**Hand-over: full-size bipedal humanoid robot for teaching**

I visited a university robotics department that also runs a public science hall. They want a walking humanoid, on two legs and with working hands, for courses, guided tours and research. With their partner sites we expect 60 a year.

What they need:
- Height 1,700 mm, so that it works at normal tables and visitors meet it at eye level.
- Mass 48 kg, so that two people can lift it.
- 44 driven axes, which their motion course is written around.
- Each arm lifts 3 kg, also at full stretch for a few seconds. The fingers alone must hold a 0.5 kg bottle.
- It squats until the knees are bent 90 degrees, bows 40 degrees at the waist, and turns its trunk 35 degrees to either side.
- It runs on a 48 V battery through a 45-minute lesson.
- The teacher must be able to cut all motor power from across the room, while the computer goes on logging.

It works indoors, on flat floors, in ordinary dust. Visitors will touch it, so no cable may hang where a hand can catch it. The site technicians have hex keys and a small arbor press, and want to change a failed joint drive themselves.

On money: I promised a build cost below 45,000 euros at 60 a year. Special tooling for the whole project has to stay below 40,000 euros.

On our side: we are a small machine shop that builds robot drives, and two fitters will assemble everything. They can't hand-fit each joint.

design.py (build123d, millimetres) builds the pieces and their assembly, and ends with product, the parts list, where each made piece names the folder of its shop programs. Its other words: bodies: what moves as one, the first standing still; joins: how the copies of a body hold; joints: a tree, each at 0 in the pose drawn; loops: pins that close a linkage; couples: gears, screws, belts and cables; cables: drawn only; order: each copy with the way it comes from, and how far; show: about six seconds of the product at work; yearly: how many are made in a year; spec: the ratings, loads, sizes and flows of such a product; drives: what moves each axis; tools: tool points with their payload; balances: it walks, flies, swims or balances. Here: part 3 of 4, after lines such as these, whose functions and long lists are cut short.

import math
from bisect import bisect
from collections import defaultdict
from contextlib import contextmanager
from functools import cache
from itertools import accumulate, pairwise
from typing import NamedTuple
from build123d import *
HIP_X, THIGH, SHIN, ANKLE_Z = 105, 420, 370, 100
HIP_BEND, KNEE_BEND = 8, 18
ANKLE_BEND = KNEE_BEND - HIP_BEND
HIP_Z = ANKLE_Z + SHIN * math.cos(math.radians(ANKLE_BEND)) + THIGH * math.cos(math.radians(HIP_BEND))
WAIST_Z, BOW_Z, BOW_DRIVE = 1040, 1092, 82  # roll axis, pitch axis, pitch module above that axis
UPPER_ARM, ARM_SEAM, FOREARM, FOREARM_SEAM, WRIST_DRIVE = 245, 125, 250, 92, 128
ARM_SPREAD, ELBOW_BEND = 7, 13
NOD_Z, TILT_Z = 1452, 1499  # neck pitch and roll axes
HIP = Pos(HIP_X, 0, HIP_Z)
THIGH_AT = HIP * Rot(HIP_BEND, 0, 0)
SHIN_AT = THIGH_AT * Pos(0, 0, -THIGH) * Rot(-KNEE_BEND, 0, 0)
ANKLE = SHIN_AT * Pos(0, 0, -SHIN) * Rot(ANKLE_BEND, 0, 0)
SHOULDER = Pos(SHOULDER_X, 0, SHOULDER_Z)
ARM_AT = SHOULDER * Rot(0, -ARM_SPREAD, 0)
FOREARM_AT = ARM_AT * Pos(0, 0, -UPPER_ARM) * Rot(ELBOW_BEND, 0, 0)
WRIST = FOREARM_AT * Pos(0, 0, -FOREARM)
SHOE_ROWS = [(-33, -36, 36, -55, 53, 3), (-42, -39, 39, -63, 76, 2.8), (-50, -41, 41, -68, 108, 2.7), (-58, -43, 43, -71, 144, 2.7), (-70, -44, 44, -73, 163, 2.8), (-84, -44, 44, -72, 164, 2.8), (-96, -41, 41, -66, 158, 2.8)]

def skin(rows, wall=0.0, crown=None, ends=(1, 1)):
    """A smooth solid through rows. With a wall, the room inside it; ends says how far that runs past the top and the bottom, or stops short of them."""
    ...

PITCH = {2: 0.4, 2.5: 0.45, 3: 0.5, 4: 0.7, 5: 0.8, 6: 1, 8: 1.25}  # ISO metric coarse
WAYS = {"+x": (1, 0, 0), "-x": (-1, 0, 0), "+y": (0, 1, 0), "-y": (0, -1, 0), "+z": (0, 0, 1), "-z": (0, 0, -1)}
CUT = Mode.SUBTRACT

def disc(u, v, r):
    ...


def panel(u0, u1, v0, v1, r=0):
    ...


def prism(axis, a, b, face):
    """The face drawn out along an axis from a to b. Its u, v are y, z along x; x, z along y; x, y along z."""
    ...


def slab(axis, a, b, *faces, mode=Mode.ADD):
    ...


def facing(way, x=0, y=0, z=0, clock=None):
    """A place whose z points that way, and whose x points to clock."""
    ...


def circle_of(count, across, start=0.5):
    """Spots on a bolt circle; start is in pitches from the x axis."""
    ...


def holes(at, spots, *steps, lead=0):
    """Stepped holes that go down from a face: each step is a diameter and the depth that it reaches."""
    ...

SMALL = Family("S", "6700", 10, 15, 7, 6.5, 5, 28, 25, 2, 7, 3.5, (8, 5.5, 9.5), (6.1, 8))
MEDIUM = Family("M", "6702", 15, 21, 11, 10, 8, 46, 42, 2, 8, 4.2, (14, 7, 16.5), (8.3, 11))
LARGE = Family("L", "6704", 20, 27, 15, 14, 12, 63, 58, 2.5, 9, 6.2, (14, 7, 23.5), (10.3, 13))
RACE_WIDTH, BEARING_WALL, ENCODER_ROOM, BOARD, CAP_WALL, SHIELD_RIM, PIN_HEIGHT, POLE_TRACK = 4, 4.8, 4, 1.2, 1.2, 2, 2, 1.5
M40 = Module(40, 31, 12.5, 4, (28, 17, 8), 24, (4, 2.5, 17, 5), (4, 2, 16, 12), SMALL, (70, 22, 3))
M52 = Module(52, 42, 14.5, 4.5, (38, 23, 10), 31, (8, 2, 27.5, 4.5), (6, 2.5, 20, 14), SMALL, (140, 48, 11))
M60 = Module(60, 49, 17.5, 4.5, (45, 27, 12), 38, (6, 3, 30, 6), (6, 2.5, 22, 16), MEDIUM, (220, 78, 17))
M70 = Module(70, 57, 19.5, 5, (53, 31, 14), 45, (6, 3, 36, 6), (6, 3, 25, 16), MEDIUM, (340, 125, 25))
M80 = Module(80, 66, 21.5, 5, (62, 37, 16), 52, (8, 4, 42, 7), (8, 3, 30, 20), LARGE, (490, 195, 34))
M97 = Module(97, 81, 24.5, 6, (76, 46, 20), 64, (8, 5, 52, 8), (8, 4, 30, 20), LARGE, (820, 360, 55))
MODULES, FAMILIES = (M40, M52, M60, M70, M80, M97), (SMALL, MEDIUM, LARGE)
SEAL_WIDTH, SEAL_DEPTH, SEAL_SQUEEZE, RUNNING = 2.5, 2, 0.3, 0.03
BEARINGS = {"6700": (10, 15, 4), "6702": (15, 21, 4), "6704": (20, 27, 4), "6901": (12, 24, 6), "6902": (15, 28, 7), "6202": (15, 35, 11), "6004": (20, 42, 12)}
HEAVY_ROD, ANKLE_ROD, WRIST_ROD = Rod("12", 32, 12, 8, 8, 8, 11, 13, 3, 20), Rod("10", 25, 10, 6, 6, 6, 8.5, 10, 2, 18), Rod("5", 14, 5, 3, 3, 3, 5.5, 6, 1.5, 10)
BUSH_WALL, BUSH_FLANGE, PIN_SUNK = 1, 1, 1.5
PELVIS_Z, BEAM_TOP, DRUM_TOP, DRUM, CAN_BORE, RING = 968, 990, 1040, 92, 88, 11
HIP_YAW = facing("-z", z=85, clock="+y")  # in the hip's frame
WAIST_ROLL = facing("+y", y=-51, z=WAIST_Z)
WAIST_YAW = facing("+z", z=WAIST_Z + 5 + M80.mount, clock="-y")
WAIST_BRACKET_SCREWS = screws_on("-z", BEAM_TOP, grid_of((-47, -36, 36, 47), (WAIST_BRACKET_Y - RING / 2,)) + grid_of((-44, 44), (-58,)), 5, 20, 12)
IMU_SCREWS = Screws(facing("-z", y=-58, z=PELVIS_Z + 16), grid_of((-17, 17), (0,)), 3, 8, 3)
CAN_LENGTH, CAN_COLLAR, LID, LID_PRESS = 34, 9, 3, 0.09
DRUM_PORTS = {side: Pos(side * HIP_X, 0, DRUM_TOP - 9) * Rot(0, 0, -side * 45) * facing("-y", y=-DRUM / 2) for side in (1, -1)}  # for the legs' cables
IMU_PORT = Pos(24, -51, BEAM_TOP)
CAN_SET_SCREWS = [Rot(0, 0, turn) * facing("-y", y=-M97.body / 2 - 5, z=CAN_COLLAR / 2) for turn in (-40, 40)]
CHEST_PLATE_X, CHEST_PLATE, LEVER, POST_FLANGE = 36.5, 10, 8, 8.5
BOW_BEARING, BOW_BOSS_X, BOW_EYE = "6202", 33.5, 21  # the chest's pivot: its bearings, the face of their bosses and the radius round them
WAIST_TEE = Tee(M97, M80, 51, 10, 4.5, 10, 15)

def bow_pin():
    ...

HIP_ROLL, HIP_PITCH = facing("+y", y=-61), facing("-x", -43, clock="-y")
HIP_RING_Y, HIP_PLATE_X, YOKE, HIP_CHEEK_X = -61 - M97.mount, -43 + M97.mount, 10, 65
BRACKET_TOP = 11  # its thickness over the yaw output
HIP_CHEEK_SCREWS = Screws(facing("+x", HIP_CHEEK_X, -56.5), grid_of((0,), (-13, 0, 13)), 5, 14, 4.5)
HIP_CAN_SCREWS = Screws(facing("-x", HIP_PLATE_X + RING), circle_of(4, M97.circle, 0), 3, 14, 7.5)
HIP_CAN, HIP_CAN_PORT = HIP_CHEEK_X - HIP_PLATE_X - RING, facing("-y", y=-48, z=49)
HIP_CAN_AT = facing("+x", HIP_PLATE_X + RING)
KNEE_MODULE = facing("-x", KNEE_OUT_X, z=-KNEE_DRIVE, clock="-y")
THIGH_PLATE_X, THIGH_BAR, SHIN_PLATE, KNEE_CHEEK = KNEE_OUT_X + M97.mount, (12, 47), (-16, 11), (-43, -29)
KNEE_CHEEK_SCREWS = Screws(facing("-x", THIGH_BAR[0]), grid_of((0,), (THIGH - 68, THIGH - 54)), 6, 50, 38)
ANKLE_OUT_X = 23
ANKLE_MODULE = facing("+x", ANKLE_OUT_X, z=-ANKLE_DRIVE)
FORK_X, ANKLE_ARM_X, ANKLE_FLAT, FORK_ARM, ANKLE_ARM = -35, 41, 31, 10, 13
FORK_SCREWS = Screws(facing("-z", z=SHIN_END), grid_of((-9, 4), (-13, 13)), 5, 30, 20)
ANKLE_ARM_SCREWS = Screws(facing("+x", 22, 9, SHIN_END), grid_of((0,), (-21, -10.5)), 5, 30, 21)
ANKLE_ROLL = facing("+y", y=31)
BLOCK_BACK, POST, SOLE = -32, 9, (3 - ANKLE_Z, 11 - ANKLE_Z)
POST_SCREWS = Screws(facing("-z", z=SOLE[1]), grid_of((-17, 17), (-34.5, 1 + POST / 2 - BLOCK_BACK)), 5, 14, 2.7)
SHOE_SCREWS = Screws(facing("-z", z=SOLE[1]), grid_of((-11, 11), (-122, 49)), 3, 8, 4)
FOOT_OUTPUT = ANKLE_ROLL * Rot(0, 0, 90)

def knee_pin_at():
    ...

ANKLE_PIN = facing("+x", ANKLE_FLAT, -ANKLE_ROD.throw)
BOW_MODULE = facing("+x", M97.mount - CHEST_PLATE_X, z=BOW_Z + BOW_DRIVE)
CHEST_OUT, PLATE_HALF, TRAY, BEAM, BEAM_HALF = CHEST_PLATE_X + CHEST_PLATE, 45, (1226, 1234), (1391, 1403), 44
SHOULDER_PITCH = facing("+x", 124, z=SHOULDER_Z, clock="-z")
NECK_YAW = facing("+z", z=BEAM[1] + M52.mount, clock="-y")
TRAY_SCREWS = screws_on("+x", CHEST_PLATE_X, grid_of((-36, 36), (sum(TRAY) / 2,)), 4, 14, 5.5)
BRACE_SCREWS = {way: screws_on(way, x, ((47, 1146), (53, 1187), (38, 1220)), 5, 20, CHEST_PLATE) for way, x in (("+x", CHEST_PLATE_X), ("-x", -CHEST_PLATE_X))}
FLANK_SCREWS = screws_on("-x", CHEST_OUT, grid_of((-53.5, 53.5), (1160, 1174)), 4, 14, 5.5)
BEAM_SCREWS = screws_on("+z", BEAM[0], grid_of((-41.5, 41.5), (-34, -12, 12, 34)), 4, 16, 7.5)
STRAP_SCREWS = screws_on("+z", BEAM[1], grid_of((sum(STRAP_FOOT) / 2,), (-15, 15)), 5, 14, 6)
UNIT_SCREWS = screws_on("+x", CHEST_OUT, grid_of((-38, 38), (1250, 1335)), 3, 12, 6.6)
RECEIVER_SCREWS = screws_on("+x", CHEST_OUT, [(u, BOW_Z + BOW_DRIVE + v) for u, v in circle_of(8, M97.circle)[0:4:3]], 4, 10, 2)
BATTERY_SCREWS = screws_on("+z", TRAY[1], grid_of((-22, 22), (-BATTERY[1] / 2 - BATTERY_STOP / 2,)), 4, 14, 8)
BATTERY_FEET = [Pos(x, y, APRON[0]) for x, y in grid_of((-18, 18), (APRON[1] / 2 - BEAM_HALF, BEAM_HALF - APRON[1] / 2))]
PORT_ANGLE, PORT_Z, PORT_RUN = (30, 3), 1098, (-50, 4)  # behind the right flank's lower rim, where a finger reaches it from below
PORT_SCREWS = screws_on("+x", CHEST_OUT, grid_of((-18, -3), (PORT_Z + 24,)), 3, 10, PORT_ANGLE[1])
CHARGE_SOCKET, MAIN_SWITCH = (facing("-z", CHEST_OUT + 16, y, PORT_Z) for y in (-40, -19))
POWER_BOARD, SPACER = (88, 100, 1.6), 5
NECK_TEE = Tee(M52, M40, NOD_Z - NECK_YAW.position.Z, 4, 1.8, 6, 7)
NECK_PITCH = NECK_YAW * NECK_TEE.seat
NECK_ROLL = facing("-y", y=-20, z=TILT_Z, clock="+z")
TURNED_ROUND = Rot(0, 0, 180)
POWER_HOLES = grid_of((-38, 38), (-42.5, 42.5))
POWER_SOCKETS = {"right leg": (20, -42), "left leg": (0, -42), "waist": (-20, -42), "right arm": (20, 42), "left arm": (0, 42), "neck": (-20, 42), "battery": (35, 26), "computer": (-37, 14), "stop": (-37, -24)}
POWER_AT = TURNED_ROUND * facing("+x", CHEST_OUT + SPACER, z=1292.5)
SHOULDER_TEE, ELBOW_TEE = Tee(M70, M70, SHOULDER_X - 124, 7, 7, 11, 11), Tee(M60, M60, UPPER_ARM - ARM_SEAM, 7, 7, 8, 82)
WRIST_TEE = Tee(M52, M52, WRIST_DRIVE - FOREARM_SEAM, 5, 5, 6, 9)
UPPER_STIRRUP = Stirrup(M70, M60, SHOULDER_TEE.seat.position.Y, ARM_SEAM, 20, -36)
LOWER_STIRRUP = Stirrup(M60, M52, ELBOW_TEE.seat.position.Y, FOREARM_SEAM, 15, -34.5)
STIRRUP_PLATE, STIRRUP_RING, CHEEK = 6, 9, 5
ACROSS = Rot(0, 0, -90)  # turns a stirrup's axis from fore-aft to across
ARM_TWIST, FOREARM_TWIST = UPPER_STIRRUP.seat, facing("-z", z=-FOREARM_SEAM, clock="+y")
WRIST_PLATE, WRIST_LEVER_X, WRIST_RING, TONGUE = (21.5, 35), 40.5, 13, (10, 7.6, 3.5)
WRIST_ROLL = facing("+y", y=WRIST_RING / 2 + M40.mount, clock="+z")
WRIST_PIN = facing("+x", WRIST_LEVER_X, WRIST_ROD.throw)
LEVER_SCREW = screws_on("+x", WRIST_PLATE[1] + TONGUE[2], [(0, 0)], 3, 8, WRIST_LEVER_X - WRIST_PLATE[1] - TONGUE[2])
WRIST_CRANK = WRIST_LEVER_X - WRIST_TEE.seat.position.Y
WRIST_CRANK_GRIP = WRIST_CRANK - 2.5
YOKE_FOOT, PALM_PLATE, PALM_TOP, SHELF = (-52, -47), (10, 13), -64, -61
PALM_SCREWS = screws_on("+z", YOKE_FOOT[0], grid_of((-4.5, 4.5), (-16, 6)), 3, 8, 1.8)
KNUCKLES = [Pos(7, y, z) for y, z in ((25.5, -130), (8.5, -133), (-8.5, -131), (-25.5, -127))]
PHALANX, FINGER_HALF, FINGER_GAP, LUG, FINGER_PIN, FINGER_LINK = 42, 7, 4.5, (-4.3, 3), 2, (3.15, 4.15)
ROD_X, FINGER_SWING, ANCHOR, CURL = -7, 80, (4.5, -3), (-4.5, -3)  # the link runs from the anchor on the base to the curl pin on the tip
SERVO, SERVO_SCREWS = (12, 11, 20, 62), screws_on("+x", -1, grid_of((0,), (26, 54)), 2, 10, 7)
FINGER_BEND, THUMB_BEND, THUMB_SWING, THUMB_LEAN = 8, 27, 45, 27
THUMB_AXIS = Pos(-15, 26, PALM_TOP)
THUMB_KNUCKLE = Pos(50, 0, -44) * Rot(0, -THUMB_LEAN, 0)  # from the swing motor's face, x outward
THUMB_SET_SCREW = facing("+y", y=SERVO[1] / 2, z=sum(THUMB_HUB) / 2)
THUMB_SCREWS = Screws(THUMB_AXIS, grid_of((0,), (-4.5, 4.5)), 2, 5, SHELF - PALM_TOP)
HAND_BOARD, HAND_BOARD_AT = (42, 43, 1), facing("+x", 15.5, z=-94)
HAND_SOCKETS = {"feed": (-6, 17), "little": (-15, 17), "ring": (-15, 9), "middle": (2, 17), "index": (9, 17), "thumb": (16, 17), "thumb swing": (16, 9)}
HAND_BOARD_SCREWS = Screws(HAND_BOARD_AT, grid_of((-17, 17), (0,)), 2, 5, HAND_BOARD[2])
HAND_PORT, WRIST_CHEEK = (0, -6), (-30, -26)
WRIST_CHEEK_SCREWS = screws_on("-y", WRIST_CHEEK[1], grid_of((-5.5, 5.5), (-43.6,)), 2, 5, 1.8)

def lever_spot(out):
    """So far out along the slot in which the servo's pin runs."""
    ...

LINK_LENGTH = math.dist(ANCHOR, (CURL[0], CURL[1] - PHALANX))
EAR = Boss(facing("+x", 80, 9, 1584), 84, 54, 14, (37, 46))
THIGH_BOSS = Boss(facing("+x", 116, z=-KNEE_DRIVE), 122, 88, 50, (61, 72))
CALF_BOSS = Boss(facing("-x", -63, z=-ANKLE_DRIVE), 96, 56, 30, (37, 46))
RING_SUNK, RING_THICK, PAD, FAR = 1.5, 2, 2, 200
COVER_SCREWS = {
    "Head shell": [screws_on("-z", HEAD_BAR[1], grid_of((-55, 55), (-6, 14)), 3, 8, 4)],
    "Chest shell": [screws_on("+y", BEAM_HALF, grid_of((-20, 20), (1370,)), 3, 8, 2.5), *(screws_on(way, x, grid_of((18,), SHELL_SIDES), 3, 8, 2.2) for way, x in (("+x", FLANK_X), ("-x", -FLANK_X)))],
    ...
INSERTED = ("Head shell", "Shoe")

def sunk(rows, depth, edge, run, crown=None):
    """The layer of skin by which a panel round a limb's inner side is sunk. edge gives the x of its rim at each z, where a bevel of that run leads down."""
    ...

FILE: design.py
def make_shoe():
    s = SHOE_SCREWS
    bosses = [prism("z", SOLE[1], 0, disc(u, -v, 4.5)) for u, v in s.spots]
    with BuildPart() as shoe:
        add(skin(SHOE_ROWS))
        add(skin([(z - 1.2, *rest) for z, *rest in SHOE_ROWS], 1.9, ends=(-1, 1)).cut(*bosses), mode=CUT)
        slab("z", -50, 0, panel(-30.5, 30.5, -43, 41, 6), mode=CUT)
        slab("x", -FAR, FAR, panel(-8, 46, -110, -86, 3), mode=CUT)
        holes(s.at, s.spots, (4, 5.5))
    return shoe.part


# ---------------------------------------------------------------- where each copy goes, what holds it, and in which order
PLACES, BODIES, OPEN_PIVOTS, ORDER = defaultdict(list), defaultdict(list), defaultdict(list), [[]]
JOINS, JOINTS, LOOPS, COUPLES, DRIVES, CABLES, LINKS, DRIVERS = [], [], [], [], [], [], {}, {}
HERE, OVER, SIDES = Location(), Rot(180, 0, 0), ("right", "left")


class Link(NamedTuple):
    """What moves as one. Its frame is the right side's; on the left, places are mirrored."""
    name: str
    frame: Location = HERE
    side: int = 1
    hand: str = ""

    def on(self, hand, frame):
        return Link(self.name, frame, -1 if hand == "left" else 1, hand + " ")

    def next(self, name, frame=None):
        LINKS[self.hand + name] = self._replace(name=self.hand + name, frame=self.frame if frame is None else frame)
        return LINKS[self.hand + name]

    def within(self, local):
        return self._replace(frame=self.frame * local)

    def point(self, *p):
        x, y, z = (self.frame * Pos(*p)).position
        return [round(v, 5) + 0.0 for v in (self.side * x, y, z)]

    def way(self, way):
        plane = Plane(self.frame)
        x, y, z = sum((axis * v for axis, v in zip((plane.x_dir, plane.y_dir, plane.z_dir), WAYS.get(way, way))), Vector())
        return [round(v, 14) + 0.0 for v in (self.side * x, y, z)]

    def add(self, piece, local=HERE, flip="y"):
        """A copy. flip: the axis that the piece is symmetric in, or None if the left one is a piece of its own."""
        own = self.within(local)
        if flip is None:
            piece, flip = f"{piece} {self.hand.strip()}", "x"
        x, z = (Vector(own.way("+" + axis)) * (self.side if flip == axis else 1) for axis in "xz")
        PLACES[piece].append(Plane(own.point(0, 0, 0), x_dir=x, z_dir=z).location)
        BODIES[self.name].append(f"{piece}-{len(PLACES[piece])}")
        return BODIES[self.name][-1]

    def step(self, copies, way=None, travel=0):
        """way: where they come from, or several moves from their place outward."""
        how = {"path": [[v * far for v in self.way(w)] for w, far in way]} if isinstance(way, list) else {"from": self.way(way), "travel": travel} if way else {}
        ORDER[-1].append({"put": copies, **how})

    def put(self, piece, way=None, travel=0, at=HERE, flip="y", **joins):
        copy = self.add(piece, at, flip)
        self.step([copy], way, travel)
        JOINS.extend([copy, other, kind] for kind, other in joins.items())
        return copy

    def screw(self, s, sunk=0):
        copies = [self.add(f"Screw M{s.m:g}x{s.length:g}", s.at * Pos(*p, s.grip)) for p in s.spots]
        self.within(s.at).step(copies, "+z", s.length + sunk + 1)

    @contextmanager
    def group(self, name, way=None, travel=0):
        """What is built aside, then put on as one."""
        ORDER.append([])
        yield
        steps = ORDER.pop()
        ORDER[-1].append({"group": self.hand + name, "steps": steps})
        self.step(["@" + self.hand + name], way, travel)

    def hinge(self, name, moves, at, span=None, stands=0):
        """A hinge about at's z."""
        own = self.within(at)
        JOINTS.append({"name": self.hand + name, "type": "hinge", "on": self.name, "moves": moves.name, "at": own.point(0, 0, 0), "axis": [self.side * v for v in own.way("+z")],
                       **({"range": [v - stands for v in span]} if span else {})})
        return JOINTS[-1]


def bearing(name, outer, inner, at, seat, over=0):
    """Presses a bearing into its seat along at's z, over a shaft end that stands so far out, and gives its inner ring."""
    local = outer.frame * at * Pos(0, 0, -BEARINGS[name][2])
    rings = [link._replace(frame=local).add(f"Bearing {name} {ring}") for link, ring in ((outer, "outer"), (inner, "inner"))]
    outer.within(at).step(rings, "+z", BEARINGS[name][2] + over + 1)
    JOINS.append([rings[0], seat, "press"])
    return rings[1]


# By module and ratio: speed in rpm, rated and peak torque in N m.
RATINGS = {(40, 101): (45, 2.8, 4.8), (52, 51): (80, 4, 8.3), (52, 101): (40, 6.5, 11), (60, 51): (75, 6.6, 23), (60, 101): (37, 9.6, 34), (70, 51): (68, 19.8, 42),
           (80, 51): (61, 32, 63), (80, 81): (38, 42, 91), (97, 81): (43, 78, 169), (97, 101): (36, 84, 194)}


def module(joint, m, ratio, fixed, out, crank=None):
    """Builds a module aside and screws it into its ring. fixed and out are the two links, each in the frame of its half of the module."""
    f, n, name = m.family, m.d, joint["name"].removeprefix(fixed.hand)
    rotor, back = fixed.next(f"{name} rotor"), Pos(0, 0, -m.back) * OVER
    with fixed.group(f"{name} module", "+z", m.length - m.mount + 1):
        housing = fixed.put(f"Housing {n}")
        rings = [bearing(f.bearing, fixed, rotor, Pos(0, 0, -m.wall), housing)]
        stator = fixed.put(f"Stator {n}", "+z", m.length, glue=housing)
        with rotor.group(f"{name} shaft", "+z", m.length):
            shaft = rotor.put(f"Rotor shaft {n}")
            magnets = rotor.put(f"Magnet ring {n}", "+z", m.length, glue=shaft)
        with fixed.group(f"{name} shield", "+z", m.length):
            shield = fixed.put(f"Shield {n}")
            rings += [bearing(f.bearing, fixed, rotor, Pos(0, 0, -m.gear - BEARING_WALL) * OVER, shield)]
        ring, cup, cam = fixed.add(f"Gear ring {n}"), out.add(f"Flexspline {n}"), rotor.add(f"Wave generator {n}")
        fixed.step([ring, cup, cam], "+z", m.length)  # one greased unit, whose teeth and rollers aren't drawn
        fixed.screw(m.own_screws)
        fixed.put(f"Lip seal {n}", "+z", 8, press=ring)
        tube = out.put(f"Encoder tube {n}", "+z", m.length + 3, glue=cup)
        rotor.put(f"Rotor encoder {f.name}", "-z", 10, back, glue=shaft)
        out.put(f"Output encoder {f.name}", "-z", 10, back, glue=tube)
        fixed.put(f"Driver board {f.name}", "-z", 10, back)
        fixed.put(f"Module cap {n}", "-z", 10, back)
        fixed.screw(m.cap_screws)
    fixed.screw(m.mount_screws)
    JOINS.extend([copy, shaft, "press"] for copy in (*rings, cam))
    spin, turn = fixed.hinge(f"{name} rotor", rotor, HERE), crank or joint
    sense = round(sum(a * b for a, b in zip(turn["axis"], spin["axis"]))) * (1 if turn["on"] == fixed.name else -1)
    COUPLES.append({"follows": spin["name"], "drive": turn["name"], "ratio": -ratio * sense, "between": [cam, cup], "unit": True})
    rpm, rated, peak = RATINGS[n, ratio]
    DRIVERS[joint["name"]] = fixed, out, m
    DRIVES.append({"joint": joint["name"], "by": [stator, magnets], "rated": rated, "peak": peak, "speed": 6 * rpm, "brake": False})


def cranked(joint, m, ratio, fixed, pin, piece, grip):
    """A module whose crank stands parallel to the lever that carries pin (a link in that pin's frame). Gives the crank."""
    name, axis = joint["name"].removeprefix(fixed.hand), Plane(fixed.frame).z_dir
    arm = pin.frame.position - Vector(fixed.side * joint["at"][0], *joint["at"][1:])
    crank = fixed.next(f"{name} crank", Plane(fixed.frame.position, x_dir=arm - axis * arm.dot(axis), z_dir=axis).location)
    module(joint, m, ratio, fixed, crank.within(Rot(0, 0, 180)), fixed.hinge(f"{name} crank", crank, HERE))
    crank.put(piece, "+z", 6)
    crank.screw(m.out_screws(grip).moved(Rot(0, 0, 180)))
    return crank


def rod(name, r, crank, thick, pin):
    """Hangs a rod on two shoulder screws, in the crank and in the lever."""
    top = crank.within(Pos(r.throw, 0, thick))
    run, axis = top.frame.position - pin.frame.position, Plane(top.frame).z_dir
    link = crank.next(f"{name.lower()} rod", Plane(top.frame.position, x_dir=run.cross(axis), z_dir=axis).location)
    with link.group(f"{name.lower()} rod", "+z", 3):
        bar = link.put(f"{name} rod", at=Pos(0, 0, BUSH_FLANGE), flip="x")
        for y in (0, -run.length):
            link.put(f"Bush {r.name}", "-z", r.thick + 2, Pos(0, y), press=bar)
    for owner in (top, pin):
        owner.put(f"Shoulder screw {r.name}", "+z", r.thick + r.thread_length + 3)
    top.hinge(f"{name.lower()} rod", link, HERE)
    LOOPS.append({"between": [link.name, pin.name], "at": pin.point(0, 0, 0), "axis": pin.way("+z")})


def cover(link, name, way, travel, flip=None, at=HERE):
    """A cover and its screws. Where they come from inside, it has brass inserts."""
    if name not in INSERTED:
        link.put(name, way, travel, at, flip)
    else:
        with link.group(name.lower(), way, travel):
            shell, s = link.put(name, flip=flip), COVER_SCREWS[name][0]
            for p in s.spots:
                link.within(s.at).put("Insert M3", "+z", 5, Pos(*p), press=shell)  # knurled, and melted in with a hot tip
    for s in COVER_SCREWS[name]:
        link.screw(s, 12 * (name == "Head shell"))


def can(fixed):
    """A rear can with its lid, over a 97 module's motor."""
    own = fixed.within(Pos(0, 0, -M97.mount - RING) * Rot(0, 180, 180))
    tube = own.put("Drive can", "+z", CAN_LENGTH, flip="x")
    for at in CAN_SET_SCREWS:
        own.within(at).put("Set screw M3x5", "+z", 7)
    own.put("Lid", "+z", 5, Pos(0, 0, CAN_LENGTH), press=tube)


def pivot(name, link, other, at, seat, thick, cap):
    """A cheek's bearing and its cap. The cap stays off for now, so that a sleeve backs the inner ring through the bore while the journal is pressed in."""
    ring, outside = bearing(name, link, other, at, seat), link.within(at * Pos(0, 0, -thick) * OVER)
    copy = outside.add(cap)
    JOINS.append([copy, seat, "press"])
    OPEN_PIVOTS[link.name].append((outside, copy))
    return ring


def close_pivots(link):
    """Presses a link's caps in, once its journals are home and its cheeks are screwed fast."""
    for outside, copy in OPEN_PIVOTS.pop(link.name):
        outside.step([copy], "+z", 4)


def cable_bush(link, family, at, seat, window=False):
    """In a window, it comes in from the side."""
    link.within(at).put(f"Cable bush {family.name}", [("+z", 4.5), ("+y", 40)] if window else "+z", 5, press=seat)


def put_tee(link, name, t, at, way, flip="y"):
    """A tee on its module's output, with the bush in its window."""
    piece = link.put(name, way, 6, at, flip)
    cable_bush(link, t.first.family, at * Pos(0, 0, t.flange), piece, window=True)
    link.screw(t.screws.moved(at))
    return piece


def light_ring(link, boss, name, shell):
    link.within(boss.at).put(name, "+z", 4, Pos(0, 0, -RING_SUNK), glue=shell)


def build_foot(block):
    foot = block.next("foot")
    cup = block.put("Ankle block", flip="z")
    module(block.hinge("ankle roll", foot, facing("+y"), (-15, 15)), M60, 101, block.within(ANKLE_ROLL), foot.within(FOOT_OUTPUT))
    foot.put("Toe post", "+y", 10, flip="x")
    foot.screw(M60.out_screws(4.5).moved(FOOT_OUTPUT))
    with foot.group("heel post", "-y", 12):
        post = foot.put("Heel post", flip="x")
        JOINS.append([pivot("6902", foot, block, facing("+y", y=BLOCK_BACK - 1), post, POST, "Hub cap 36"), cup, "press"])
    with foot.group("sole", "-z", 70):
        sole = foot.put("Sole plate", flip="x")
        cover(foot, "Shoe", "+z", 70, flip="x")
    foot.screw(POST_SCREWS)
    close_pivots(foot)
    foot.put("Sole pad", "-z", 5, flip="x", glue=sole)
    return cup


def build_shin(shin):
    block = shin.next("ankle", ANKLE)
    bone = shin.put("Shin frame", flip=None)
    with shin.group("ankle fork", "-z", 10):
        fork = shin.put("Ankle fork")
        rings = [pivot("6902", shin, block, facing("+x", FORK_X, z=-SHIN), fork, FORK_ARM, "Hub cap 36")]
    shin.screw(FORK_SCREWS)
    joint = shin.hinge("ankle pitch", block, facing("-x", z=-SHIN), (-50, 70), -ANKLE_BEND)
    crank = cranked(joint, M80, 81, shin.within(ANKLE_MODULE), block.within(ANKLE_PIN), "Ankle crank", 3.8)
    with block.group("foot", "+x", 90):
        cup = build_foot(block)
    rod("Ankle", ANKLE_ROD, crank, ANKLE_FLAT - ANKLE_OUT_X, block.within(ANKLE_PIN))
    with shin.group("ankle arm", "+x", 25):
        arm = shin.put("Ankle arm", flip=None)
        rings += [pivot("6202", shin, block, facing("-x", ANKLE_ARM_X, z=-SHIN), arm, ANKLE_ARM, "Hub cap 36")]
    shin.screw(ANKLE_ARM_SCREWS)
    close_pivots(shin)
    JOINS.extend([ring, cup, "press"] for ring in rings)
    return shin.within(facing("+x")).put("Knee pin", "-z", 70, press=bone)

def build_thigh(yoke, thigh):
    shin = thigh.next("shin", SHIN_AT)
    bone = thigh.put("Thigh frame", flip=None)
    hip_can = thigh.put("Hip can", "+x", 5, HIP_CAN_AT, flip="x")
    thigh.screw(HIP_CAN_SCREWS)
    cable_bush(thigh, LARGE, HIP_CAN_AT * HIP_CAN_PORT, hip_can)
    module(yoke.hinge("hip pitch", thigh, facing("+x"), (-23, 90), HIP_BEND), M97, 81, thigh.within(HIP_PITCH), yoke.within(HIP_PITCH))
    rings = [pivot("6004", thigh, shin, facing("-x", THIGH_BAR[0], z=-THIGH), bone, THIGH_BAR[1] - THIGH_BAR[0], "Hub cap 46")]
    joint = thigh.hinge("knee", shin, facing("-x", z=-THIGH), (0, 100), KNEE_BEND)
    crank = cranked(joint, M97, 81, thigh.within(KNEE_MODULE), shin.within(knee_pin_at()), "Heavy crank", 4.5)
    cable_bush(crank, LARGE, Pos(0, 0, YOKE), f"Heavy crank-{len(PLACES['Heavy crank'])}")
    with shin.group("shin", "-x", 100):
        pin = build_shin(shin)
    rod("Knee", HEAVY_ROD, crank, YOKE, shin.within(knee_pin_at()))
    with thigh.group("knee cheek", "-x", 45):
        cheek = thigh.put("Knee cheek", flip=None)
        rings += [pivot("6004", thigh, shin, facing("+x", KNEE_CHEEK[1], z=-THIGH), cheek, KNEE_CHEEK[1] - KNEE_CHEEK[0], "Hub cap 46")]
    thigh.screw(KNEE_CHEEK_SCREWS)
    close_pivots(thigh)
    JOINS.extend([ring, pin, "press"] for ring in rings)
    for link, name, way in ((shin, "Calf inner", "-x"), (shin, "Calf outer", "+x"), (thigh, "Kneecap", "+y"), (thigh, "Thigh inner", "-x"), (thigh, "Thigh outer", "+x")):
        cover(link, name, way, 90)
    light_ring(thigh, THIGH_BOSS, "Thigh ring", f"Thigh outer {thigh.hand.strip()}-1")
    light_ring(shin, CALF_BOSS, "Small ring", f"Calf inner {thigh.hand.strip()}-1")
    return hip_can


def build_leg(pelvis, beam):
    bracket = pelvis.next("hip bracket")
    yoke, thigh = bracket.next("hip yoke"), bracket.next("thigh", THIGH_AT)
    module(pelvis.hinge("hip yaw", bracket, facing("-z"), (-45, 55)), M80, 51, pelvis.within(HIP_YAW), bracket.within(HIP_YAW))
    pelvis.put("Lid", "+z", 5, Pos(0, 0, DRUM_TOP - HIP_Z), press=beam)
    with bracket.group("hip bracket", "-z", 10):
        cable_bush(bracket, LARGE, HIP_YAW * Pos(0, 0, BRACKET_TOP), bracket.put("Hip bracket", flip="x"))
        module(bracket.hinge("hip roll", yoke, facing("-y"), (-10, 17)), M97, 81, bracket.within(HIP_ROLL), yoke.within(HIP_ROLL))
        can(bracket.within(HIP_ROLL))
    bracket.screw(M80.out_screws(BRACKET_TOP).moved(HIP_YAW))
    yoke.put("Hip yoke", "+y", 10, flip="z")
    yoke.screw(M97.out_screws(4.5).moved(HIP_ROLL))
    with thigh.group("leg", [("+x", 4), ("+y", 200)]):
        hip_can = build_thigh(yoke, thigh)
    yoke.screw(M97.out_screws(4.5).moved(HIP_PITCH), YOKE)
    with yoke.group("hip cheek", "+x", 9):
        cheek = yoke.put("Hip cheek", flip="z")
        JOINS.append([pivot("6902", yoke, thigh, facing("-x", HIP_CHEEK_X), cheek, YOKE, "Hub cap 36"), hip_can, "press"])
    yoke.screw(HIP_CHEEK_SCREWS)
    close_pivots(yoke)


def build_waist(pelvis):
    yoke, post = pelvis.next("waist yoke"), pelvis.next("waist post")
    with pelvis.group("waist bracket", "+z", 30):
        pelvis.put("Waist bracket")
        module(pelvis.hinge("waist roll", yoke, facing("+y", z=WAIST_Z), (-25, 25)), M97, 101, pelvis.within(WAIST_ROLL), yoke.within(WAIST_ROLL))
        can(pelvis.within(WAIST_ROLL))
        yoke.put("Waist yoke", "+y", 10, WAIST_ROLL)
        yoke.screw(WAIST_TEE.screws.moved(WAIST_ROLL))
    pelvis.screw(WAIST_BRACKET_SCREWS)
    module(yoke.hinge("waist yaw", post, facing("+z"), (-135, 135)), M80, 81, yoke.within(WAIST_YAW), post.within(WAIST_YAW))
    lugs = post.put("Waist post", "+z", 10)
    post.screw(M80.out_screws(4).moved(WAIST_YAW))
    cable_bush(post, LARGE, WAIST_YAW * Pos(0, 0, POST_FLANGE), lugs)
    return post, lugs


def build_chest(post, lugs):
    chest = post.next("chest")
    joint = post.hinge("waist pitch", chest, facing("-x", z=BOW_Z), (-20, 45))
    for turn, way in ((TURNED_ROUND, "-x"), (HERE, "+x")):
        half = chest.within(turn)
        with chest.group(f"chest plate {way}", way, 60):
            plate = half.put("Chest plate")
            JOINS.append([bearing(BOW_BEARING, half, post, facing("-x", BOW_BOSS_X, z=BOW_Z), plate), lugs, "press"])
            half.put("Flank bracket", "+x", 5)
            half.screw(FLANK_SCREWS)
            if way == "-x":
                crank = cranked(joint, M97, 101, chest.within(BOW_MODULE), post.within(bow_pin()), "Heavy crank", 4.5)
                chest.put("Chest brace", "+x", 35)
                chest.screw(BRACE_SCREWS["-x"])
                chest.put("Battery tray", "+x", 5)
                half.screw(TRAY_SCREWS)
                chest.within(POWER_AT).step([chest.add("Spacer", POWER_AT * Pos(*p)) for p in POWER_HOLES], "+z", 5)
                chest.within(POWER_AT).put("Power board", "+z", 5)
                half.screw(UNIT_SCREWS)
            else:
                for name, screws in (("Computer", UNIT_SCREWS), ("Stop receiver", RECEIVER_SCREWS)):
                    half.put(name, "+x", 3)
                    half.screw(screws)
        if way == "-x":
            rod("Waist", HEAVY_ROD, crank, YOKE, post.within(bow_pin()))
    chest.screw(BRACE_SCREWS["+x"])
    chest.screw(TRAY_SCREWS)
    with chest.group("shoulder beam", "+z", 50):
        beam = chest.put("Shoulder beam")
        for at in BATTERY_FEET:
            chest.put("Rubber foot", "-z", 4, at, glue=beam)
    chest.screw(BEAM_SCREWS)
    chest.put("Battery", "-y", 170)
    chest.put("Battery stop", "+z", 10)
    chest.screw(BATTERY_SCREWS)
    with chest.group("ports", "+x", 5):
        chest.put("Port angle")
        for name, at, nut in (("Main switch", MAIN_SWITCH, "Switch nut"), ("Charge socket", CHARGE_SOCKET, "Socket nut")):
            chest.within(at).put(name, "+z", 20)
            chest.within(at * Pos(0, 0, -PORT_ANGLE[1]) * OVER).put(nut, "+z", 17)
    chest.screw(PORT_SCREWS)
    return chest


def build_neck(chest):
    base, arm, head = chest.next("neck base"), chest.next("neck arm"), chest.next("head")
    module(chest.hinge("neck yaw", base, facing("+z"), (-90, 90)), M52, 101, chest.within(NECK_YAW), base.within(NECK_YAW))
    put_tee(base, "Neck base", NECK_TEE, NECK_YAW, "+z")
    module(base.hinge("neck pitch", arm, facing("-x", z=NOD_Z), (-45, 45)), M40, 101, base.within(NECK_PITCH), arm.within(NECK_PITCH))
    cable_bush(arm, SMALL, NECK_PITCH * Pos(0, 0, 10), arm.put("Neck arm", "+x", 5))
    arm.screw(M40.out_screws(5.5).moved(NECK_PITCH))
    module(arm.hinge("neck roll", head, facing("+y", z=TILT_Z), (-30, 30)), M40, 101, arm.within(NECK_ROLL), head.within(NECK_ROLL))
    head.put("Head bracket", "-y", 5)
    head.screw(M40.out_screws(3.3).moved(NECK_ROLL))
    cover(head, "Head shell", [("+z", 1), ("+y", 160)], 0, flip="x")
    for hand in SIDES:
        light_ring(head.on(hand, HERE), EAR, "Small ring", "Head shell-1")


def flexed(degrees):
    return Rot(0, degrees, 0)


def servo_travel(degrees):
    """Where the servo's pin stands above the knuckle when the finger is bent so far."""
    return ROD_X * math.tan(math.radians(FINGER_SWING / 2 - degrees))


def build_finger(name, base, bend, thumb=False):
    """A finger with its servo; base is its carrier in the knuckle's frame."""
    first, push = base.next(name, base.frame * flexed(bend)), base.next(f"{name} servo", base.frame * Pos(ROD_X, 0, servo_travel(bend)))
    across = lambda link, spot, length, seat: link.put(f"{'Centre-grooved' if 'Servo rod' in seat else 'Grooved'} pin 2x{length}", "+y", length + 1, facing("+y", spot[0], -length / 2, spot[1]), press=seat)
    bar = base.put("Finger base")
    if not thumb:
        joint = first.within(Pos(0, 0, -PHALANX))
        anchor = (base.frame * Pos(ANCHOR[0], 0, ANCHOR[1])).position
        curl = lambda degrees: (joint.frame * flexed(degrees) * Pos(CURL[0], 0, CURL[1])).position
        low, high = 0, FINGER_SWING
        for _ in range(40):
            low, high = ((low + high) / 2, high) if (curl((low + high) / 2) - anchor).length > LINK_LENGTH else (low, (low + high) / 2)
        tip = joint.next(f"{name} tip", joint.frame * flexed(low))
        link = base.next(f"{name} link", Plane(anchor, x_dir=Plane(base.frame).y_dir.cross(anchor - curl(low)), z_dir=anchor - curl(low)).location)
        across(base, ANCHOR, 8, bar)
        with tip.group(f"{name} tip", "-z", 10):
            across(tip, CURL, 8, tip.put("Finger tip"))
        link.put("Finger link", "+y" if base.side > 0 else "-y", 3)
        first.hinge(f"{name} tip", tip, Pos(0, 0, -PHALANX) * facing("+y"))
        base.hinge(f"{name} link", link, facing("+y", ANCHOR[0], 0, ANCHOR[1]))
        LOOPS.append({"between": [link.name, tip.name], "at": tip.point(CURL[0], 0, CURL[1]), "axis": tip.way("+y")})
    phalanx = first.put("Thumb tip" if thumb else "Phalanx", "-z" if thumb else "+x", 20)
    for spot in ((0, 0), (0, -PHALANX))[:2 - thumb]:
        across(first, spot, 14, phalanx)
    case, ram = base.add("Servo case"), push.add("Servo rod")
    base.step([case, ram], "-x", 16)
    across(push, (0, 0), 14, ram)
    base.hinge(name, first, facing("+y"))
    JOINTS.append({"name": push.name, "type": "slide", "on": base.name, "moves": push.name, "at": push.point(0, 0, 0), "axis": base.way("+z"),
                   "range": [servo_travel(v) - servo_travel(bend) for v in (0, FINGER_SWING)]})
    x, z = lever_spot(1)
    LOOPS.append({"between": [first.name, push.name], "type": "slot", "at": push.point(0, 0, 0), "axis": base.way("+y"), "along": first.way((x, 0, z))})
    DRIVES.append({"joint": push.name, "by": [case, ram], "rated": 100, "peak": 150, "speed": 12, "brake": False})  # its screw locks itself, and keeps the grip


def build_hand(hand):
    hand.put("Palm frame", flip=None)
    for name, at in zip(("index", "middle", "ring", "little"), KNUCKLES):
        with hand.group(f"{name} finger", "-x", 30):
            build_finger(name, hand.within(at), FINGER_BEND)
        hand.within(at).screw(SERVO_SCREWS)
    root = hand.next("thumb root", hand.frame * THUMB_AXIS * Rot(0, 0, 90 + THUMB_SWING))
    motor, shaft = hand.add("Thumb motor", THUMB_AXIS), root.add("Thumb shaft", Rot(0, 0, 90))
    hand.step([motor, shaft], "-z", 15)
    hand.screw(THUMB_SCREWS)
    DRIVES.append({"joint": hand.hinge("thumb swing", root, THUMB_AXIS, (0, 90), THUMB_SWING)["name"], "by": [motor, shaft], "rated": 0.25, "peak": 0.6, "speed": 150, "brake": False})
    hand.within(HAND_BOARD_AT).put("Hand board", "+z", 5, flip="x")
    hand.screw(HAND_BOARD_SCREWS)
    cover(hand, "Hand back", "+x", 25)
    cover(hand, "Palm cover", "-x", 30)
    with root.group("thumb", "+z", 8):
        build_finger("thumb", root.within(THUMB_KNUCKLE), THUMB_BEND, thumb=True)
        root.within(THUMB_KNUCKLE).step([root.add("Thumb root")], "+x", 5)
        root.within(THUMB_KNUCKLE).screw(SERVO_SCREWS)
    root.within(THUMB_SET_SCREW).put("Set screw M3x4", "+z", 6)


def build_wrist(frame, bone):
    block, hand = frame.next("wrist", WRIST), frame.next("hand", WRIST)
    seats = [bearing("6901", frame, block, facing("-x", WRIST_PLATE[0], z=-FOREARM), bone)]
    joint = frame.hinge("wrist pitch", block, facing("+x", z=-FOREARM), (-60, 60))
    crank = cranked(joint, M52, 51, frame.within(FOREARM_TWIST * WRIST_TEE.seat), block.within(WRIST_PIN), "Wrist crank", WRIST_CRANK_GRIP)
    with block.group("wrist", "-x", 15):
        ring = block.put("Wrist block", flip="z")
        module(block.hinge("wrist roll", hand, facing("-y"), (-128, 90)), M40, 101, block.within(WRIST_ROLL), hand.within(WRIST_ROLL))
    # The second bearing follows the journal, so that a sleeve can back the first one's inner ring; a flat punch drives both its rings at once.
    seats += [bearing("6901", frame, block, facing("+x", WRIST_PLATE[1], z=-FOREARM), bone, TONGUE[2])]
    JOINS.extend([seat, ring, "press"] for seat in seats)
    block.put("Wrist lever", "+x", 5, flip="z")
    block.screw(LEVER_SCREW)
    rod("Wrist", WRIST_ROD, crank, WRIST_CRANK, block.within(WRIST_PIN))
    cover(frame, "Wrist shell", "-x", 40)
    cover(frame, "Rod cover", "+x", 55)
    with hand.group("hand", [("+y", 3.2), ("-z", 60)]):
        build_hand(hand)
        cable_bush(hand, SMALL, Pos(*HAND_PORT, YOKE_FOOT[1]), hand.put("Hand yoke", "+z", 5, flip="x"))
        hand.screw(PALM_SCREWS)
    hand.screw(M40.out_screws(2.3).moved(WRIST_ROLL))
    hand.put("Wrist cheek", "-y", 5, flip="x")
    hand.screw(WRIST_CHEEK_SCREWS)


def build_limb(upper):
    """The arm from the shoulder roll's output down."""
    biceps, elbow, forearm = upper.next("biceps"), upper.next("elbow", FOREARM_AT), upper.next("forearm", FOREARM_AT)
    cable_bush(upper, MEDIUM, UPPER_STIRRUP.output * Pos(0, 0, STIRRUP_PLATE), upper.put("Upper arm link", flip="x"))
    module(upper.hinge("arm twist", biceps, ARM_TWIST, (-180, 180)), M60, 51, upper.within(ARM_TWIST), biceps.within(ARM_TWIST))
    put_tee(biceps, "Elbow bracket", ELBOW_TEE, ARM_TWIST, "-z")
    module(biceps.hinge("elbow", elbow, facing("+x", z=-UPPER_ARM), (0, 100), ELBOW_BEND), M60, 51, biceps.within(ARM_TWIST * ELBOW_TEE.seat), elbow.within(ACROSS * LOWER_STIRRUP.output))
    cover(biceps, "Biceps inner", "-x", 40)
    cover(biceps, "Biceps outer", "+x", 40)
    cable_bush(elbow, MEDIUM, ACROSS * LOWER_STIRRUP.output * Pos(0, 0, STIRRUP_PLATE), elbow.put("Forearm link", [("+x", 3.2), ("-z", 70)], at=ACROSS, flip="x"))
    elbow.screw(LOWER_STIRRUP.screws.moved(ACROSS))
    module(elbow.hinge("forearm twist", forearm, FOREARM_TWIST, (-180, 180)), M52, 51, elbow.within(ACROSS * LOWER_STIRRUP.seat), forearm.within(FOREARM_TWIST * Rot(0, 0, 90)))
    cover(elbow, "Elbow inner", "-x", 45)
    cover(elbow, "Elbow outer", "+x", 45)
    build_wrist(forearm, put_tee(forearm, "Forearm frame", WRIST_TEE, FOREARM_TWIST, "-z", "x"))


def build_shoulder(chest):
    yoke = chest.next("shoulder")
    module(chest.hinge("shoulder pitch", yoke, SHOULDER_PITCH, (-180, 180)), M70, 51, chest.within(SHOULDER_PITCH * Rot(0, 0, 90)), yoke.within(SHOULDER_PITCH))
    return yoke


def build_arm(yoke):
    upper = yoke.next("upper arm", ARM_AT)
    put_tee(yoke, "Shoulder yoke", SHOULDER_TEE, SHOULDER_PITCH, "+x")
    module(yoke.hinge("shoulder roll", upper, SHOULDER * facing("-y"), (5, 175), ARM_SPREAD), M70, 51, yoke.within(SHOULDER_PITCH * SHOULDER_TEE.seat), upper.within(UPPER_STIRRUP.output))
    with upper.group("arm", [("+y", 3.2), ("+x", 120)]):
        build_limb(upper)
    upper.screw(UPPER_STIRRUP.screws)
    cover(upper, "Shoulder front", "+y", 50)
    cover(upper, "Shoulder back", "-y", 50)


PELVIS = Link("pelvis")
PELVIS.put("Pelvis")
for FAMILY, PORT in ((SMALL, IMU_PORT), *((MEDIUM, at) for at in DRUM_PORTS.values())):
    cable_bush(PELVIS, FAMILY, PORT, "Pelvis-1")
PELVIS.put("Attitude sensor", "-z", 20)
PELVIS.screw(IMU_SCREWS)
POST_LINK, LUGS = build_waist(PELVIS)
cover(PELVIS, "Belt", [("+z", 0.5), ("-y", 130)], 0, flip="x")
for HAND in SIDES:
    build_leg(PELVIS.on(HAND, HIP), "Pelvis-1")
CHEST = build_chest(POST_LINK, LUGS)
build_neck(CHEST)
for TURN in (HERE, TURNED_ROUND):
    CHEST.within(TURN).put("Strap lug", "+z", 5)
    CHEST.within(TURN).screw(STRAP_SCREWS)
SHOULDERS = [build_shoulder(CHEST.on(side, HERE)) for side in SIDES]
cover(CHEST, "Back shell", "-y", 120, "x")
cover(CHEST, "Chest shell", "+y", 120, "x")
for YOKE_LINK in SHOULDERS:
    build_arm(YOKE_LINK)


# ---------------------------------------------------------------- cables
# Each is drawn as one sleeve without its keyed plugs: a bus has two power cores and a CAN pair, a servo's or a stator's lead three cores, the switch's and the socket's two
# Behind a module the sleeve is stripped, so that the cores bend singly.
LEG_BUS, ARM_BUS, THIN_BUS, SERVO_LEAD = 4, 2.5, 2, 1.2


def cable(d, *runs, finish="black rubber"):
    """Each run is a list of stations: a link, a point in its frame, and the cable's direction there if that is fixed."""
    stations = [station for run in runs for station in run]
    spots, through = [Vector(link.point(*p)) for link, p, _ in stations], []
    chords = [(b - a).normalized() for a, b in pairwise(spots)]
    for k, (link, p, way) in enumerate(stations):
        ahead = Vector(link.way(way)) if way else (chords[max(k - 1, 0)] + chords[min(k, len(chords) - 1)]).normalized()
        through.append([link.name, [round(v, 2) for v in spots[k]], [round(v, 3) for v in ahead]])
    CABLES.append({"d": d, "finish": finish, "through": through})


def via(link, *points):
    return [(link, p, None) for p in points]


def plug(joint, side):
    """The plug in one of a driver's two sockets."""
    fixed, _, m = DRIVERS[joint]
    out, turn = m.family.socket[2], math.radians(120)
    return via(fixed, (out * math.cos(turn), side * out * math.sin(turn), 2 - m.length))


def shaft(joint, way="+z", x=0, y=0):
    """Through a module's hollow shaft; +z is from its cap to its output."""
    fixed, out, m = DRIVERS[joint]
    return [(fixed, (x, y, 5 - m.back), way), (out, (x, y, -5), way)][::1 if way == "+z" else -1]


def hairpin(joint, side, way="+z", x=0, y=0):
    """From a driver's plug in a half circle into the hollow shaft, and through it; with -z, the other way."""
    (fixed, (u, v, z), _), = plug(joint, side)
    run, sense = Vector(x - u, y - v), 1 if way == "+z" else -1
    bend = [(fixed, (u, v, z), (0, 0, -sense)), (fixed, ((u + x) / 2, (v + y) / 2, z - run.length / 2), tuple(run.normalized() * sense)), (fixed, (x, y, z), way)]
    return (bend + shaft(joint, way, x, y)[::sense])[::sense]


def power_plug(name, shift=0, height=6):
    return via(CHEST.within(POWER_AT), (POWER_SOCKETS[name][0], POWER_SOCKETS[name][1] + shift, POWER_BOARD[2] + height))


def hand_plug(hand, name):
    return via(hand.within(HAND_BOARD_AT), (*HAND_SOCKETS[name], HAND_BOARD[2] + 1.4))


def servo_lead(base):
    return via(base, (ROD_X, 0, SERVO[3]))


def wire_trunk():
    chest, waist, base, arm = (LINKS[name] for name in ("chest", "waist yoke", "neck base", "neck arm"))
    cable(LEG_BUS, power_plug("right leg"), via(chest, (-41.5, -55, 1210.5), (-3, -40.5, 1139.5), (3, -2.5, 1082)), shaft("waist yaw", "-z", 0, 3), via(waist, (1, -6, 1004.5), (15, -18.5, 991.5)),
          via(PELVIS, (46.5, -30, 1011), (65, -36, 1024.5), (74, -30.5, 1031.5), (78, -24.5, 1033.5), (80.5, -19.5, 1033), (82.5, -16, 1030.5)), plug("right hip yaw", -1))  # right leg
    cable(LEG_BUS, power_plug("left leg"), via(chest, (-41, -62, 1194), (-4.5, -1, 1084)), shaft("waist yaw", "-z", 2.6, -1.5), via(waist, (-7, -1.5, 1005), (-19.5, -12.5, 995.5)),
          via(PELVIS, (-43.5, -30, 1013.5), (-71, -33.5, 1030), (-80.5, -26, 1033), (-84.5, -19.5, 1031)), plug("left hip yaw", -1))  # left leg
    cable(LEG_BUS, power_plug("waist"), via(chest, (-79.5, 1, 1211), (-78, -5, 1202)), plug("waist pitch", 1))  # waist pitch
    cable(LEG_BUS, plug("waist pitch", -1), via(chest, (-90, -23.5, 1147.5), (-92, -36.5, 1129), (-44.5, -31, 1099), (-7.5, 0, 1096.5)), hairpin("waist yaw", -1, "-z", -2.6, -1.5))  # waist yaw
    cable(LEG_BUS, plug("waist yaw", 1), via(waist, (24.5, -15, 997.5), (11.5, -35, 1014.5), (3, -39.5, 1027), (0.5, -47.5, 1037.5)), shaft("waist roll", "-z"),
          via(PELVIS, (-2.5, -117.5, 1040.5), (-5.5, -123.5, 1036.5), (-8.5, -125.5, 1030), (-10.5, -123, 1024)), plug("waist roll", 1))  # waist roll
    cable(THIN_BUS, via(chest, (CHEST_OUT + 11, -20, 1256)), via(chest, (43.5, -51, 1211.5), (29.5, -48, 1200.5)), shaft("waist yaw", "-z", -3.8, 2.2), via(waist, (4, -5.5, 1006), (3, -18.5, 1002.5)),
          via(PELVIS, (20.5, -43, 1008), (24, -52, 983.5), (21.5, -53, 979.5)), via(PELVIS, (12, -52, PELVIS_Z + 8)))  # attitude sensor
    cable(3.2, via(chest, (-11.5, -81, 1322)), via(chest, (-40.5, -100, 1321.5)), power_plug("battery", 3.6, 16), finish="red rubber")  # battery plus
    cable(3.2, via(chest, (-4.5, -81, 1322)), via(chest, (-27.5, -95.5, 1309.5)), power_plug("battery", -3.6, 16))  # battery minus
    cable(2.5, via(chest.within(MAIN_SWITCH), (0, 0, -18)), via(chest, (34, -80.5, 1251), (26, -86, 1259.5), (22.5, -84.5, 1265.5)), via(chest, (20, -81, 1270)))  # main switch
    cable(3, via(chest.within(CHARGE_SOCKET), (0, 0, -13)), via(chest, (57.5, -53, 1202), (22, -92.5, 1255.5)), via(chest, (12, -81, 1270)))  # charging socket
    cable(5, power_plug("computer", height=10), via(chest, (-41, 12, 1366.5), (45.5, 19, 1356.5), (54, 20.5, 1349.5), (57.5, 22.5, 1341)),
          via(chest, (CHEST_OUT + 11, 25, 1329)))  # computer: 12 V and the six CAN buses
    cable(3, power_plug("stop", height=10), via(chest, (-38, 55.5, 1216.5), (41.5, 56.5, 1213)), via(chest, (CHEST_OUT + 11, 32, 1205)))  # stop receiver: 12 V and its contact
    cable(ARM_BUS, power_plug("right arm"), via(chest, (-44, -15.5, 1357.5), (49.5, -21.5, 1376)), plug("right shoulder pitch", 1))  # right arm
    cable(ARM_BUS, power_plug("left arm"), via(chest, (-63, -13, 1389)), plug("left shoulder pitch", 1))  # left arm
    cable(THIN_BUS, power_plug("neck"), via(chest, (-40.5, 7, 1362), (-13.5, 7.5, 1369)), plug("neck yaw", -1))  # neck yaw
    cable(THIN_BUS, hairpin("neck yaw", 1), via(base, (-3.5, 0, 1429), (-24.5, -3.5, 1430.5), (-27.5, -6.5, 1438)), plug("neck pitch", 1))  # neck pitch
    cable(THIN_BUS, hairpin("neck pitch", -1), via(arm, (34, 4, 1455.5), (13.5, 28, 1482.5), (10, 26, 1489)), plug("neck roll", -1))  # neck roll


def wire_leg(side):
    bracket, yoke, thigh, shin, ankle = (LINKS[side + name] for name in ("hip bracket", "hip yoke", "thigh", "shin", "ankle"))
    cable(LEG_BUS, hairpin(side + "hip yaw", 1), via(bracket, (0, -2.5, 75), (0, -41.5, 45)), via(yoke, (-1, -48, 27), (-0.5, -57, 6)), shaft(side + "hip roll", "-z", 0, -2.6),
          via(bracket, (-1.5, -127, 2), (-5, -133.5, -2.5), (-8, -135.5, -9.5), (-10.5, -133, -16)), plug(side + "hip roll", 1))  # to the hip roll
    cable(LEG_BUS, plug(side + "hip roll", -1), via(bracket, (-8.5, -132, 18.5), (-4.5, -135, 14), (0.5, -134.5, 6), (1.5, -128.5, -0.5)), shaft(side + "hip roll", "+z", -1.5, 2.6),
          via(yoke, (-7, -56.5, -1), (-36.5, -56, 0), (-45.5, -53, -0.5), (-50.5, -47, -1), (-52.5, -9, 0)), hairpin(side + "hip pitch", 1, "-z"))  # to the hip pitch
    cable(LEG_BUS, plug(side + "hip pitch", -1), via(thigh, (35.5, 4.5, -29), (55.5, -2, -56), (76, -2.5, -100.5)), plug(side + "knee", 1))  # to the knee
    cable(LEG_BUS, hairpin(side + "knee", -1), via(thigh, (-23.5, -1, -149.5), (-24, -8, -200), (-22, -14, -345), (-22, -17, -392)),
          via(shin, (-22, -27, -6), (-22, -14, -32), (-42.5, 0.5, -62), (-44, -2.5, -73.5)), plug(side + "ankle pitch", 1))  # to the ankle pitch, with a loop behind the knee pin
    cable(ARM_BUS, plug(side + "ankle pitch", -1), via(shin, (-44, -10, -134.5), (-43, -10.5, -154), (-27.5, -17.5, -247), (-23, -18, -280), (-30, -23.5, -319), (-33, -2.5, -345.5)),
          via(ankle, (-33, 14, 0), (-32.5, 9.5, -10), (-32.5, 0, -12.5), (-33, -15, 0), (-30, -28.5, 15.5), (-17, -28.5, 18.5)),
          plug(side + "ankle roll", -1))  # to the ankle roll, with a loop round the fork's journal


def wire_arm(side):
    shoulder, upper, biceps, elbow, forearm, wrist, hand, root = (LINKS[side + name] for name in ("shoulder", "upper arm", "biceps", "elbow", "forearm", "wrist", "hand", "thumb root"))
    chest, shoulder = CHEST.on(side.strip(), HERE), shoulder.within(SHOULDER)
    cable(ARM_BUS, hairpin(side + "shoulder pitch", -1), via(shoulder, (-36.5, -6, -2.5), (-25.5, -30, -11)), plug(side + "shoulder roll", 1))  # to the shoulder roll
    cable(ARM_BUS, hairpin(side + "shoulder roll", -1), via(upper, (3, 42, -7), (12.5, 39.5, -24.5), (23.5, 36.5, -37.5)), plug(side + "arm twist", 1))  # to the arm twist
    cable(ARM_BUS, hairpin(side + "arm twist", -1), via(biceps, (-16, 4.5, -176), (-28, 10, -228), (-27.5, 11.5, -232)), plug(side + "elbow", 1))  # to the elbow
    cable(THIN_BUS, hairpin(side + "elbow", -1), via(elbow, (37, -4.5, -5.5), (27.5, -19.5, -30), (-1, -9, -45)), plug(side + "forearm twist", 1))  # to the forearm twist
    cable(THIN_BUS, hairpin(side + "forearm twist", -1), via(forearm, (0, 0, -96), (-6, -1, -101.5), (-20.5, 4, -103), (-27, 5.5, -108.5), (-27.5, 7, -115.5)),
          plug(side + "wrist pitch", 1))  # to the wrist pitch
    cable(THIN_BUS, plug(side + "wrist pitch", -1), via(forearm, (-26, -9, -127.5), (-28.5, -10, -134), (-13, -18, -166), (-0.5, -19, -211.5)),
          via(wrist, (-6, -23, 23.5), (5, -24.5, 8.5), (7, -21, -1)), plug(side + "wrist roll", 1))  # to the wrist roll
    cable(THIN_BUS, plug(side + "wrist roll", -1), via(wrist, (-12, -23.5, 2), (-7.5, -24.5, 9.5), (0, -24, 9)),
          via(hand, (6.5, -23, -9), (0, -5.5, -48.5), (-0.5, -6, -63), (15, -8.5, -68), (17.5, -8, -71)), hand_plug(hand, "feed"))  # to the hand
    cable(SERVO_LEAD, hand_plug(hand, "index"), via(hand, (18, 5, -71.5), (15.5, -2.5, -67.5), (7.5, -2.5, -67), (0.5, 22, -66)), servo_lead(hand.within(KNUCKLES[0])))  # index
    cable(SERVO_LEAD, hand_plug(hand, "middle"), via(hand, (16.5, -1.5, -70), (3, -0.5, -65.5)), servo_lead(hand.within(KNUCKLES[1])))  # middle
    cable(SERVO_LEAD, hand_plug(hand, "ring"), via(hand, (15.5, -10.5, -69), (4, -9.5, -67), (2, -9, -67.5)), servo_lead(hand.within(KNUCKLES[2])))  # ring
    cable(SERVO_LEAD, hand_plug(hand, "little"), via(hand, (13, -26.5, -56.5)), servo_lead(hand.within(KNUCKLES[3])))  # little
    cable(SERVO_LEAD, hand_plug(hand, "thumb swing"), via(hand, (14, 34, -84.5), (-6.5, 31, -86)), via(hand.within(THUMB_AXIS), (5, 0, -22)))  # thumb swing
    cable(SERVO_LEAD, hand_plug(hand, "thumb"), via(hand, (14, 33.5, -76.5), (5.5, 33, -69), (-7, 34.5, -66.5)), via(root, (10, -4.5, -5)),
          via(root.within(THUMB_KNUCKLE), (-1 - SERVO[0], 0, SERVO[3] - 8)))  # thumb


wire_trunk()
for HAND in SIDES:
    wire_leg(HAND + " ")
    wire_arm(HAND + " ")
for FIXED, _, MODULE in DRIVERS.values():  # the three phase leads, from the winding to the driver
    cable(MODULE.family.leads / 2, via(FIXED, *((MODULE.lead_way + MODULE.family.leads / 5, 0, -z) for z in (MODULE.wall, MODULE.back))), finish="red plastic")


# ---------------------------------------------------------------- the pieces
AL6061, AL7075 = "aluminium 6061-T6", "aluminium 7075-T6"
FINGER_SERVO, THUMB_MOTOR = "micro linear servo actuator 7.4 V, 12 mm stroke, 100 N", "micro gear motor servo 10 x 12 with hardened 4 mm D shaft, 7.4 V, 0.25 N m"
ANODISED, SATIN, BARE, PAINTED = "#333338 anodised", "#808085 anodised", "aluminium", "#4e4e54 paint"


def made(material, finish):
    return {"material": material, "finish": finish}


def thread(male, m, at, deep, fine=None):
    return {"male": male, "d": m, "pitch": fine or PITCH[m], "from": list(at), "to": [at[0], at[1], at[2] - deep]}


def units():
    """The bought parts of the modules, pivots and rods."""
    out = {name: {"bought": "ISO4762 " + name.split()[1], "finish": "blackened steel"} for name in PLACES if name.startswith("Screw M")}
    for m in MODULES:
        reducer = {"bought": f"flat strain wave reducer {m.d} mm with crossed roller bearing", "material": "steel", "finish": "#3a3a3e paint"}
        motor = {"bought": f"frameless brushless motor {m.stator[0]} x {m.stator[2]}, 48 V", "material": "steel"}
        out[f"Gear ring {m.d}"] = {**reducer, "grams": round(m.grams[0] * 0.5)}
        out[f"Flexspline {m.d}"] = {**reducer, "grams": round(m.grams[0] * 0.35), "threads": [thread(False, m.out[1], (*p, 0), m.out[3]) for p in circle_of(m.out[0], m.out[2])]}
        out[f"Wave generator {m.d}"] = {**reducer, "grams": round(m.grams[0] * 0.15), "finish": "steel"}
        out[f"Stator {m.d}"] = {**motor, "finish": "copper", "grams": m.grams[1]}
        out[f"Magnet ring {m.d}"] = {**motor, "finish": "steel", "grams": m.grams[2]}
        out[f"Lip seal {m.d}"] = {"bought": f"lip seal {m.hub} x {m.hub + 2 * SEAL_WIDTH:g} x {SEAL_DEPTH} NBR", "material": "rubber NBR", "finish": "black rubber"}
    for f in FAMILIES:
        for name in ("Rotor", "Output"):
            out[f"{name} encoder {f.name}"] = {"bought": f"magnetic pole ring, bore {f.journal - 1 if name == 'Rotor' else f.tube:g}", "material": "steel", "finish": "dark grey plastic"}
        out[f"Cable bush {f.name}"] = {"bought": f"flanged cable grommet, bore {f.tube_bore:g}, for a hole of {f.cable_way:g}", "material": "rubber CR", "finish": "black rubber"}
    for name, (inside, outside, width) in BEARINGS.items():
        for ring in ("inner", "outer"):
            out[f"Bearing {name} {ring}"] = {"bought": f"BEARING {name}"} if not name.startswith("67") else {"bought": f"thin ball bearing {name} {inside}x{outside}x{width}", "material": "steel", "finish": "steel"}
    for r in (HEAVY_ROD, ANKLE_ROD, WRIST_ROD):
        out[f"Bush {r.name}"] = {"bought": f"flanged plain bush {r.pin} x {r.pin + 2 * BUSH_WALL} x {r.thick + BUSH_FLANGE}", "material": "bronze", "finish": "bronze"}
        out[f"Shoulder screw {r.name}"] = {"bought": f"low-head shoulder screw {r.pin} x {BUSH_FLANGE + r.thick + 0.2 + PIN_SUNK:g}, M{r.thread} x {r.thread_length}, class 12.9", "material": "steel", "finish": "steel", "threads": [thread(True, r.thread, (0, 0, -PIN_SUNK), r.thread_length)]}
    return out


def both(**moves):
    return {f"{side} {joint.replace('_', ' ')}": value for side in SIDES for joint, value in moves.items()}


def stride(side, other):
    leg = {"hip yaw": 8, "hip roll": 5, "hip pitch": 45, "knee": 60, "ankle pitch": -12, "ankle roll": 5}
    return {**{f"{side} {joint}": value for joint, value in leg.items()}, **{f"{other} {joint}": 0 for joint in leg},
            f"{side} shoulder pitch": -20, f"{other} shoulder pitch": 25, f"{side} elbow": 10, f"{other} elbow": 30}


PAYLOAD, GRASP = 3, (-20, 0, -109)  # kg that an arm carries, and where; the fingers alone grip 0.5
READY = both(shoulder_roll=16, elbow=15)
STAND = both(hip_yaw=0, hip_roll=0, hip_pitch=0, knee=0, ankle_pitch=0, ankle_roll=0)
REACH = both(shoulder_pitch=45, shoulder_roll=12, arm_twist=-10, elbow=30, forearm_twist=15, wrist_pitch=15, wrist_roll=-10) | {"waist yaw": 25, "waist pitch": 18, "neck pitch": 20, "neck yaw": 15}
GRIP = both(index_servo=6, middle_servo=6.5, ring_servo=7, little_servo=7, thumb_servo=2, thumb_swing=15)
CARRY = both(shoulder_pitch=25, elbow=70, forearm_twist=-20, wrist_pitch=-10) | {"waist yaw": -30, "waist pitch": 0, "waist roll": 6, "neck pitch": 0, "neck yaw": -30, "neck roll": 8}

SHOW = [{"move": move, "seconds": seconds} for move, seconds in ((READY, 0.4), (stride(*SIDES), 0.8), (stride(*SIDES[::-1]), 0.9), (STAND, 0.5), (REACH, 1.1), (GRIP, 0.6), (CARRY, 1.3),
                                                                 (dict.fromkeys(REACH | GRIP | CARRY, 0) | READY, 0.9), (dict.fromkeys(READY, 0), 0.4))]


def copies(name, piece):
    return [at * piece for at in PLACES[name]]


PIECES = {
    "Housing 40": made(AL7075, ANODISED),
    "Shield 40": made(AL6061, BARE),
    "Rotor shaft 40": made("stainless steel 303", "stainless steel"),
    "Encoder tube 40": made(AL7075, BARE),
    "Module cap 40": made(AL6061, ANODISED),
    "Housing 52": made(AL7075, ANODISED),
    "Shield 52": made(AL6061, BARE),
    "Rotor shaft 52": made("stainless steel 303", "stainless steel"),
    "Encoder tube 52": made(AL7075, BARE),
    "Module cap 52": made(AL6061, ANODISED),
    "Housing 60": made(AL7075, ANODISED),
    "Shield 60": made(AL6061, BARE),
    "Rotor shaft 60": made("stainless steel 303", "stainless steel"),
    "Encoder tube 60": made(AL7075, BARE),
    "Module cap 60": made(AL6061, ANODISED),
    "Housing 70": made(AL7075, ANODISED),
    "Shield 70": made(AL6061, BARE),
    "Rotor shaft 70": made("stainless steel 303", "stainless steel"),
    "Encoder tube 70": made(AL7075, BARE),
    "Module cap 70": made(AL6061, ANODISED),
    "Housing 80": made(AL7075, ANODISED),
    "Shield 80": made(AL6061, BARE),
    "Rotor shaft 80": made("stainless steel 303", "stainless steel"),
    "Encoder tube 80": made(AL7075, BARE),
    "Module cap 80": made(AL6061, ANODISED),
    "Housing 97": made(AL7075, ANODISED),
    "Shield 97": made(AL6061, BARE),
    "Rotor shaft 97": made("stainless steel 303", "stainless steel"),
    "Encoder tube 97": made(AL7075, BARE),
    "Module cap 97": made(AL6061, ANODISED),
    "Driver board S": made("FR4", "green plastic"),
    "Driver board M": made("FR4", "green plastic"),
    "Driver board L": made("FR4", "green plastic"),
    "Set screw M3x4": {"bought": "ISO4026 M3x4"},
    "Set screw M3x5": {"bought": "ISO4026 M3x5"},
    "Hub cap 36": made(AL6061, ANODISED),
    "Hub cap 46": made(AL6061, ANODISED),
    "Pelvis": made(AL7075, ANODISED),
    "Waist bracket": made(AL7075, ANODISED),
    "Drive can": made(AL6061, ANODISED),
    "Lid": made(AL6061, SATIN),
    "Waist yoke": made(AL7075, ANODISED),
    "Waist post": made(AL7075, ANODISED),
    "Hip bracket": made(AL7075, ANODISED),
    "Hip yoke": made(AL7075, ANODISED),
    "Hip cheek": made(AL7075, ANODISED),
    "Hip can": made(AL7075, ANODISED),
    "Thigh frame right": made(AL7075, ANODISED),
    "Thigh frame left": made(AL7075, ANODISED),
    "Knee cheek right": made(AL7075, ANODISED),
    "Knee cheek left": made(AL7075, ANODISED),
